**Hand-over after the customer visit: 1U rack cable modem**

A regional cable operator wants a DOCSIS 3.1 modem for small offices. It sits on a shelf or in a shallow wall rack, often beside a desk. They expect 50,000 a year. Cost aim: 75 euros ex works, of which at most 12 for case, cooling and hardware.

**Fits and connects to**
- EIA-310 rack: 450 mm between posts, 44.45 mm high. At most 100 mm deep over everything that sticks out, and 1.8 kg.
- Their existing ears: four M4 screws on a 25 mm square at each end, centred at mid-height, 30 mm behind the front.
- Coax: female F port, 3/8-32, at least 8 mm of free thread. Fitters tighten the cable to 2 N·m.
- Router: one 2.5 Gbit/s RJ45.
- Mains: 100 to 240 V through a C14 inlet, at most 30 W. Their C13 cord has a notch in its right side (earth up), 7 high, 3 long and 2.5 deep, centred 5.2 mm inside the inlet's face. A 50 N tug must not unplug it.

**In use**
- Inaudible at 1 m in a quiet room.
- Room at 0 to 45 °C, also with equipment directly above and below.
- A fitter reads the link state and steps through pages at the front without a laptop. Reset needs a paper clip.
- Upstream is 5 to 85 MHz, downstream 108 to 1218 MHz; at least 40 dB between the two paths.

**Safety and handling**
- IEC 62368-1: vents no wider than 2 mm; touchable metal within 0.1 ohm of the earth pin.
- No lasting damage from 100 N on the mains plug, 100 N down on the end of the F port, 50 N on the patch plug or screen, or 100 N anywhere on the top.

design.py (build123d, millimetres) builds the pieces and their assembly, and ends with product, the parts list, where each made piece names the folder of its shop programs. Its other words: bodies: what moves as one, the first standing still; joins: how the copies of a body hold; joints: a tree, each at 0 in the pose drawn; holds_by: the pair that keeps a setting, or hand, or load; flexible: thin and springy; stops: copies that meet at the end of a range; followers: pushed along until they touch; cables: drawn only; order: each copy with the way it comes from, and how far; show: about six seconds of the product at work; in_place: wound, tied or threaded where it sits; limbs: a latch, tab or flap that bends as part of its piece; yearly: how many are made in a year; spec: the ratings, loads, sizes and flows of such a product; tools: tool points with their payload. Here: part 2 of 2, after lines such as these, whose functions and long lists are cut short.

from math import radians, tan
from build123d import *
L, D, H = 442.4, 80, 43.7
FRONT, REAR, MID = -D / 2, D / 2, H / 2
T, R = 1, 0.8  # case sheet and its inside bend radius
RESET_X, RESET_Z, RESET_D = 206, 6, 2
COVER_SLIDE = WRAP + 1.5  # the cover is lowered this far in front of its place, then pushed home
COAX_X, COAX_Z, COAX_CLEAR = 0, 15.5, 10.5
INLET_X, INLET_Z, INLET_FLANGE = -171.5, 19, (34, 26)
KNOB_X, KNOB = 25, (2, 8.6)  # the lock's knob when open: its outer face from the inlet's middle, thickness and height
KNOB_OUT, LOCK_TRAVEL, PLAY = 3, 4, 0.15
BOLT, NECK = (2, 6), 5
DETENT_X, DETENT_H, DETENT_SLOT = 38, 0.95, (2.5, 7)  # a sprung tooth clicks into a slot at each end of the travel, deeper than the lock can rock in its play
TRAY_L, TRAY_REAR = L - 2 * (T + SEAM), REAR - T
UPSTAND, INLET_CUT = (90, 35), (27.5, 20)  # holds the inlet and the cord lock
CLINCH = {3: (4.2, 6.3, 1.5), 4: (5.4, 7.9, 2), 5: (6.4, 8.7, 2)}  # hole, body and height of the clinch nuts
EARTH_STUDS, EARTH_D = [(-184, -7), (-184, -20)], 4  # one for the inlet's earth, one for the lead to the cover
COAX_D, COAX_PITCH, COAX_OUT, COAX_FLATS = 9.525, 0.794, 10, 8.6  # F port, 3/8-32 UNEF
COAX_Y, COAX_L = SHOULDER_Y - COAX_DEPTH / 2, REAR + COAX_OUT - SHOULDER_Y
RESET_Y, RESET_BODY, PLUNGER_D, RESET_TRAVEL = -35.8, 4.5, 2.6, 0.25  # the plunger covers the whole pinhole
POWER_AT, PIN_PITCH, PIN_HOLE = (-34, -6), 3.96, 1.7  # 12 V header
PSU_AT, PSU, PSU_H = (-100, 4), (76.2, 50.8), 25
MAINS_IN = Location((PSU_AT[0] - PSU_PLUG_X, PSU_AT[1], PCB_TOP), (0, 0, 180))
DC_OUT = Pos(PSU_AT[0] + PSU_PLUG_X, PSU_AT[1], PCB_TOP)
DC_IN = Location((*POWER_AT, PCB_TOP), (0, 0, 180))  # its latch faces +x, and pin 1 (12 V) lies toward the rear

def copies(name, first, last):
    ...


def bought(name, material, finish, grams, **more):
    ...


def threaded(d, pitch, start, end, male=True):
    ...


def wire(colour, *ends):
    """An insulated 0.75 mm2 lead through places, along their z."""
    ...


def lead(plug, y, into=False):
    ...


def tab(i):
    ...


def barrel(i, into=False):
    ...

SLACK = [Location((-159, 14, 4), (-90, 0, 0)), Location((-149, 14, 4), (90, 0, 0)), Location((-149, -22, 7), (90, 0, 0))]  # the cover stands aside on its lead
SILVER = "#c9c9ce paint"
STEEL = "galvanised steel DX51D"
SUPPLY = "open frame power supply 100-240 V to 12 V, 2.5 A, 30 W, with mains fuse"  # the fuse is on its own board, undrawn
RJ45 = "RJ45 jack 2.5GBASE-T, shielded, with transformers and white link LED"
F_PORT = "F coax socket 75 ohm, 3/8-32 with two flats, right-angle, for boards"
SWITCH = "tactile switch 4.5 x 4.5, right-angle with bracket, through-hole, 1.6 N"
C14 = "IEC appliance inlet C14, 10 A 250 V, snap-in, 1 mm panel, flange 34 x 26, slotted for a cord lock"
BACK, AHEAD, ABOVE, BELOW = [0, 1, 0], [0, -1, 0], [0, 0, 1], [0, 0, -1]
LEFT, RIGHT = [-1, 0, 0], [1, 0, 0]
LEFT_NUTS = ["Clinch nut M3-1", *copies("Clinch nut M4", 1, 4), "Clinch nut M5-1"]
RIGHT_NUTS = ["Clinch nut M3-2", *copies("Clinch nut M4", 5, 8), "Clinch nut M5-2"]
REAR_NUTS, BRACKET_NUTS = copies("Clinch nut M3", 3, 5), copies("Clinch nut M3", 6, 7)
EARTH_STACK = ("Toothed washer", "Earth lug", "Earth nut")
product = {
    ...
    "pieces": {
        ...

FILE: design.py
        "Insulator": {"folder": "insulator", "material": "PC V0", "finish": "black plastic"},
        "Screen carrier": {"folder": "screen_carrier", "material": STEEL, "finish": "zinc steel"},
        "Cover screw": bought("thin-head countersunk screw M3 x 5, head 6 x 0.8, cross recess", "steel", "nickel", 0.4, threads=threaded(3, 0.5, -0.8, -5)),

        "Panel screw": bought("thin-head countersunk screw M2 x 4, head 3.5 x 0.7, cross recess", "steel", SILVER, 0.12, threads=threaded(2, 0.4, -0.7, -4)),
        "Board screw": {"bought": "ISO7045 M3x8"},
        "Sink screw": {"bought": "ISO7045 M3x16"},
        "Sink spacer": bought("surface-mount spacer 6 x 4, bore 3.3, tin-plated steel", "mild steel", "tin", 0.6),
        "Standoff": {"bought": "STANDOFF M3x8"},
        **{f"Clinch nut M{thread}": {"bought": f"CLINCH M{thread}"} for thread in CLINCH},
        "Earth stud": {"bought": "STUD M4x10"},
        "Earth nut": {"bought": "ISO4032 M4"},
        "Toothed washer": bought("toothed lock washer M4, DIN 6797 A", "spring steel", "zinc steel", 0.2),
        "Earth lug": bought("closed-barrel ring lug M4, 0.75 mm2", "copper, tinned", "tin", 0.6),
        "Weld stud": bought("welding stud M3 x 6 with flange 4.5, steel 4.8", "mild steel S235", "copper plated steel", 0.35, threads=threaded(3, 0.5, 1.5, 6)),
        "Stud washer": bought("toothed contact washer M3, NF E 25-511, 3.1 x 8 x 0.6", "spring steel", "zinc steel", 0.2),
        "Flange nut": bought("serrated flange nut M3, DIN 6923, flange 8", "steel", "zinc steel", 0.8, threads=threaded(3, 0.5, 0, 4, False)),
        "Cover stud": bought("welding stud M4 x 8 with flange 5.5, steel 4.8", "mild steel S235", "copper plated steel", 0.8, threads=threaded(EARTH_D, 0.7, 1.5, 8)),
        "Processor": bought("DOCSIS 3.1 modem processor chip, BGA-484 23 x 23, 6 W", "chip package", "dark grey plastic", 4),
        "Coax port": bought(F_PORT, "brass", "nickel", 18, threads=threaded(COAX_D, COAX_PITCH, 0, COAX_L)),
        "Coax insulator": bought(F_PORT, "PTFE", "white plastic", 0.7),
        "Coax washer": bought("toothed lock washer 3/8 inch, inner teeth, 12.7 x 0.5", "spring steel", "nickel", 0.18),
        "Coax nut": bought("thin panel nut 3/8-32, hexagon 12.7, 2.4 thick, brass", "brass", "nickel", 1.5, threads=threaded(COAX_D, COAX_PITCH, 0, 2.4, False)),
        "Jack shell": bought(RJ45, "brass", "nickel", 2, flexible=True),
        "Jack body": bought(RJ45, "PBT-GF30 V0", "black plastic", 4),
        "Jack contacts": bought(RJ45, "phosphor bronze", "gold", 0.04),
        "Link LED": bought(RJ45, "PC", "white plastic", 0.02),
        "Reset switch": bought(SWITCH, "PA6", "black plastic", 0.1),
        "Reset plunger": bought(SWITCH, "acetal", "black plastic", 0.01),
        "Power header": bought("pin header 2-pole 3.96 mm with latch wall, 7 A", "PA6 V0", "white plastic", 0.6),
        "Flex socket": bought("FFC connector 15-pole 0.5 mm, vertical", "PA6 V0", "white plastic", 0.3),
        "Screen flex": bought("flat flexible cable (FFC) 15-core 0.5 mm, 190 long", "copper, tinned, in PET film", "white plastic", 0.6, flexible=True),
        "Display": bought("1.3 inch LCD touch display module with LED backlight, 3.3 V 0.2 W", "glass and plastic", "#0a0c20 plastic", 4),
        "Supply board": bought(SUPPLY, "circuit board", "green circuit board", 13.5),
        "Supply windings": bought(SUPPLY, "ferrite and copper wire", "yellow tape", 37.5),
        "Supply capacitors": bought(SUPPLY, "aluminium, sleeved", "black sleeve", 15),
        "Supply input": bought(SUPPLY, "nylon", "white nylon", 1),
        "Supply output": bought(SUPPLY, "nylon", "white nylon", 1),
        "Mains lead plug": bought("crimp housing 3-pole 3.96 mm with two contacts, 250 V 7 A", "PA6 V0", "white plastic", 1),
        "DC plug": bought("crimp housing 2-pole 3.96 mm with contacts, 7 A", "PA6 V0", "white plastic", 0.8),
        "Mains inlet": bought(C14, "PA6 V0", "#333336 plastic", 8),
        "Inlet pins": bought(C14, "brass", "nickel", 3.5),
        "Receptacle": bought("insulated push-on crimp terminal 6.3 mm, 0.5-1.5 mm2", "PA6 V0", "red plastic", 1),
    },
    "bodies": {"case": ["Tray-1"], "plunger": ["Reset plunger-1"], "slider": ["Cord lock-1"]},
    "joins": [
        *[[c, "Tray-1", "press"] for c in copies("Standoff", 1, 16) + LEFT_NUTS + RIGHT_NUTS + REAR_NUTS + copies("Earth stud", 1, 2)],  # clinched: the sheet flows into their grooves
        *[[c, "Coax bracket-1", "press"] for c in BRACKET_NUTS],
        ["Cover tongue-1", "Cover-1", "weld"],  # spot welds
        ["Cover stud-1", "Cover-1", "weld"],  # all three studs by capacitor discharge
        *[[c, "Rear panel-1", "weld"] for c in copies("Weld stud", 1, 2)],
        *[[f"{p}-1", "Main board-1", "solder"] for p in ("Processor", "Shield frame", "Long fence", "Cross fence", "Coax port", "Jack shell", "Reset switch", "Power header", "Flex socket")],
        *[[c, "Main board-1", "solder"] for c in copies("Sink spacer", 1, 4)],
        *[[f"{p}-1", "Shield frame-1", "solder"] for p in ("Long fence", "Cross fence", "Coax port")],
        ["Shield lid-1", "Shield frame-1", "snap"],
        *[[c, "Heat sink-1", "glue"] for c in ("Thermal pad-1", "Cover pad-1", "Cover pad-2")],  # the pads stick by their own tack, and stay squeezed
        ["Floor pad-1", "Tray-1", "glue"],
        ["Screen cushion-1", "Display-1", "glue"],  # tape on both faces
        ["Screen cushion-1", "Screen carrier-1", "glue"],
        ["Insulator-1", "Tray-1", "glue"],  # tape
        ["Mains inlet-1", "Tray-1", "snap"],
        *[[c, "Inlet pins-1", "press"] for c in copies("Receptacle", 1, 3)],  # pushed on; they grip by their own spring
        ["Mains lead plug-1", "Supply input-1", "snap"],
        ["DC plug-1", "Supply output-1", "snap"],
        ["DC plug-2", "Power header-1", "snap"],
        ["Screen flex-1", "Display-1", "press"],  # at both ends a slider locks the lead between sprung contacts
        ["Screen flex-1", "Flex socket-1", "press"],
    ],
    "joints": [
        {"name": "reset", "type": "slide", "on": "case", "moves": "plunger", "at": [RESET_X, RESET_Y, RESET_Z], "axis": BACK, "range": [0, RESET_TRAVEL]},  # its dome returns it
        {"name": "lock", "type": "slide", "on": "case", "moves": "slider", "at": [INLET_X - KNOB_X, TRAY_REAR, INLET_Z], "axis": RIGHT, "range": [0, LOCK_TRAVEL],
         "holds_by": ["Cord lock-1", "Tray-1"]},
    ],
    "stops": [{"joint": "lock", "at": 0, "between": ["Cord lock-1", "Tray-1"]}, {"joint": "lock", "at": LOCK_TRAVEL, "between": ["Cord lock-1", "Mains inlet-1"]}],
    "limbs": [{"name": "detent", "of": "Cord lock-1", "box": [[KNOB_X + 1.5, -4, -BOLT[1]], [DETENT_X + 2, 0, BOLT[1]]],
               "at": [INLET_X - KNOB_X - 1.5, TRAY_REAR - T - PLAY - BOLT[0] / 2, INLET_Z], "axis": ABOVE, "range": [0, 6]}],
    "followers": [{"joint": "detent", "between": ["detent", "Tray-1"], "toward": -1}],
    "cables": [
        wire("black", tab(0), lead(MAINS_IN, -PIN_PITCH, True)),  # live
        wire("white", tab(1), lead(MAINS_IN, PIN_PITCH, True)),  # neutral
        wire("green", tab(2), barrel(0, True)),  # earth
        wire("green", barrel(1), *SLACK, barrel(2, True)),  # bond of the cover
        wire("red", lead(DC_OUT, PIN_PITCH / 2), lead(DC_IN, -PIN_PITCH / 2, True)),  # 12 V
        wire("black", lead(DC_OUT, -PIN_PITCH / 2), lead(DC_IN, PIN_PITCH / 2, True)),  # return
    ],
    "order": [
        {"put": ["Tray-1"]},
        {"put": copies("Standoff", 1, 16) + copies("Earth stud", 1, 2), "from": BELOW, "travel": 12},
        {"put": LEFT_NUTS, "from": RIGHT, "travel": 10},
        {"put": RIGHT_NUTS, "from": LEFT, "travel": 10},
        {"put": REAR_NUTS, "from": AHEAD, "travel": 10},
        {"put": ["Cord lock-1"], "path": [[KNOB_X - INLET_CUT[0] / 2 + 1, 0, 0], [0, -10, 0]]},  # through the inlet's cut-out
        {"put": ["Mains inlet-1", "Inlet pins-1"], "from": BACK, "travel": 30},
        *[{"put": copies(p, 1, 2), "from": ABOVE, "travel": 45} for p in EARTH_STACK],
        {"put": ["Insulator-1", "Floor pad-1"], "from": ABOVE, "travel": 45},
        {"put": copies("Receptacle", 1, 3), "from": AHEAD, "travel": 12},
        {"put": [f"Supply {p}-1" for p in ("board", "windings", "capacitors", "input", "output")], "from": ABOVE, "travel": 45},

        {"group": "board", "steps": [
            {"put": ["Main board-1"]},
            {"put": ["Reset switch-1", "Reset plunger-1"], "from": BELOW, "travel": 10},
            {"put": ["Processor-1", "Flex socket-1", "Power header-1", *copies("Sink spacer", 1, 4)], "from": ABOVE, "travel": 15},
            {"put": ["Jack shell-1", "Jack body-1", "Jack contacts-1", "Link LED-1"], "from": ABOVE, "travel": 20},
            {"put": ["Coax port-1", "Coax insulator-1"], "from": ABOVE, "travel": 20},
            {"group": "shield", "steps": [{"put": ["Shield frame-1"]}, *[{"put": [f"{p} fence-1"], "from": BELOW, "travel": 25} for p in ("Long", "Cross")]]},
            {"put": ["@shield"], "from": ABOVE, "travel": 25},
            {"put": ["Shield lid-1"], "from": ABOVE, "travel": 15},
            {"group": "bracket", "steps": [{"put": ["Coax bracket-1"]}, {"put": BRACKET_NUTS, "from": AHEAD, "travel": 10}]},
            *[{"put": [p], "from": BACK, "travel": 35} for p in ("@bracket", "Coax washer-1", "Coax nut-1")],
        ]},
        {"put": ["@board"], "from": ABOVE, "travel": 45},
        {"put": copies("Cover screw", 6, 7), "from": BACK, "travel": 10},
        {"put": copies("Board screw", 1, 10), "from": ABOVE, "travel": 45},
        *[{"put": [f"{p}-1"], "from": ABOVE, "travel": 35} for p in ("Thermal pad", "Heat sink")],
        {"put": copies("Sink screw", 1, 4) + copies("Cover pad", 1, 2), "from": ABOVE, "travel": 45},
        {"group": "rear", "steps": [{"put": ["Rear panel-1"]}, {"put": copies("Weld stud", 1, 2), "from": AHEAD, "travel": 10}]},
        {"put": ["@rear"], "from": BACK, "travel": 20},
        {"put": copies("Cover screw", 3, 5), "from": BACK, "travel": 10},
        *[{"put": copies(p, 1, 2), "from": AHEAD, "travel": 10} for p in ("Stud washer", "Flange nut")],
        {"put": ["Mains lead plug-1", "DC plug-1", "DC plug-2", "Screen carrier-1"], "from": ABOVE, "travel": 35},
        {"put": copies("Board screw", 11, 12), "from": ABOVE, "travel": 45},
        *[{"put": [f"{p}-1"], "from": AHEAD, "travel": 15} for p in ("Screen cushion", "Display")],
        {"put": ["Screen flex-1"], "in_place": "threaded"},  # laid in and plugged at both ends
        {"group": "top", "steps": [
            {"put": ["Cover-1"]},
            {"put": ["Cover tongue-1"], "from": BELOW, "travel": 45},
            {"put": ["Cover stud-1"], "from": BACK, "travel": 15},
            *[{"put": [f"{p}-3"], "from": BACK, "travel": 15} for p in EARTH_STACK],
        ]},
        {"put": ["@top"], "path": [[0, -COVER_SLIDE, 0], [0, 0, 50]]},
        {"put": ["Cover screw-1", *copies("Panel screw", 1, 2)], "from": LEFT, "travel": 10},
        {"put": ["Cover screw-2", *copies("Panel screw", 3, 4)], "from": RIGHT, "travel": 10},
        {"put": copies("Panel screw", 5, 9), "from": BELOW, "travel": 10},
    ],
    "show": [{"move": {"lock": LOCK_TRAVEL}, "seconds": 1}, {"light": True, "seconds": 1.5}, {"move": {"reset": RESET_TRAVEL}, "seconds": 0.5},
             {"light": False, "seconds": 1}, {"move": {"reset": 0}, "seconds": 0.5}, {"light": True, "seconds": 1.5}],
    "spec": {
        "size": [L, D + COAX_OUT, H], "grams": 1500, "volts": 240, "watts": 25,
        "mates": [["Jack body-1", "RJ45 jack"], ["Mains inlet-1", "C14"], ["Coax port-1", "3/8-32"], ["Clinch nut M4-1", "M4"]],
        "air": {"in": AHEAD, "watts": 16, "rise": 25, "m_s": 0.2},  # no fan and no one way for the air: the skin sheds most of the heat
        "loads": [{"on": "Mains inlet-1", "newtons": 100, "way": AHEAD}, {"on": "Display-1", "newtons": 50, "way": BACK},
                  {"on": "Coax port-1", "newtons": 100, "way": BELOW, "at": [COAX_X, REAR + COAX_OUT, COAX_Z]},
                  {"on": "Jack body-1", "newtons": 50, "way": BACK},
                  {"on": "Cover-1", "newtons": 100, "way": BELOW, "at": [PSU_AT[0], 0, H]}],  # a hand on plugs, screen and top
        "swap": {"pull": AHEAD, "grip": "Cover-1", "tools": True},
    },
}
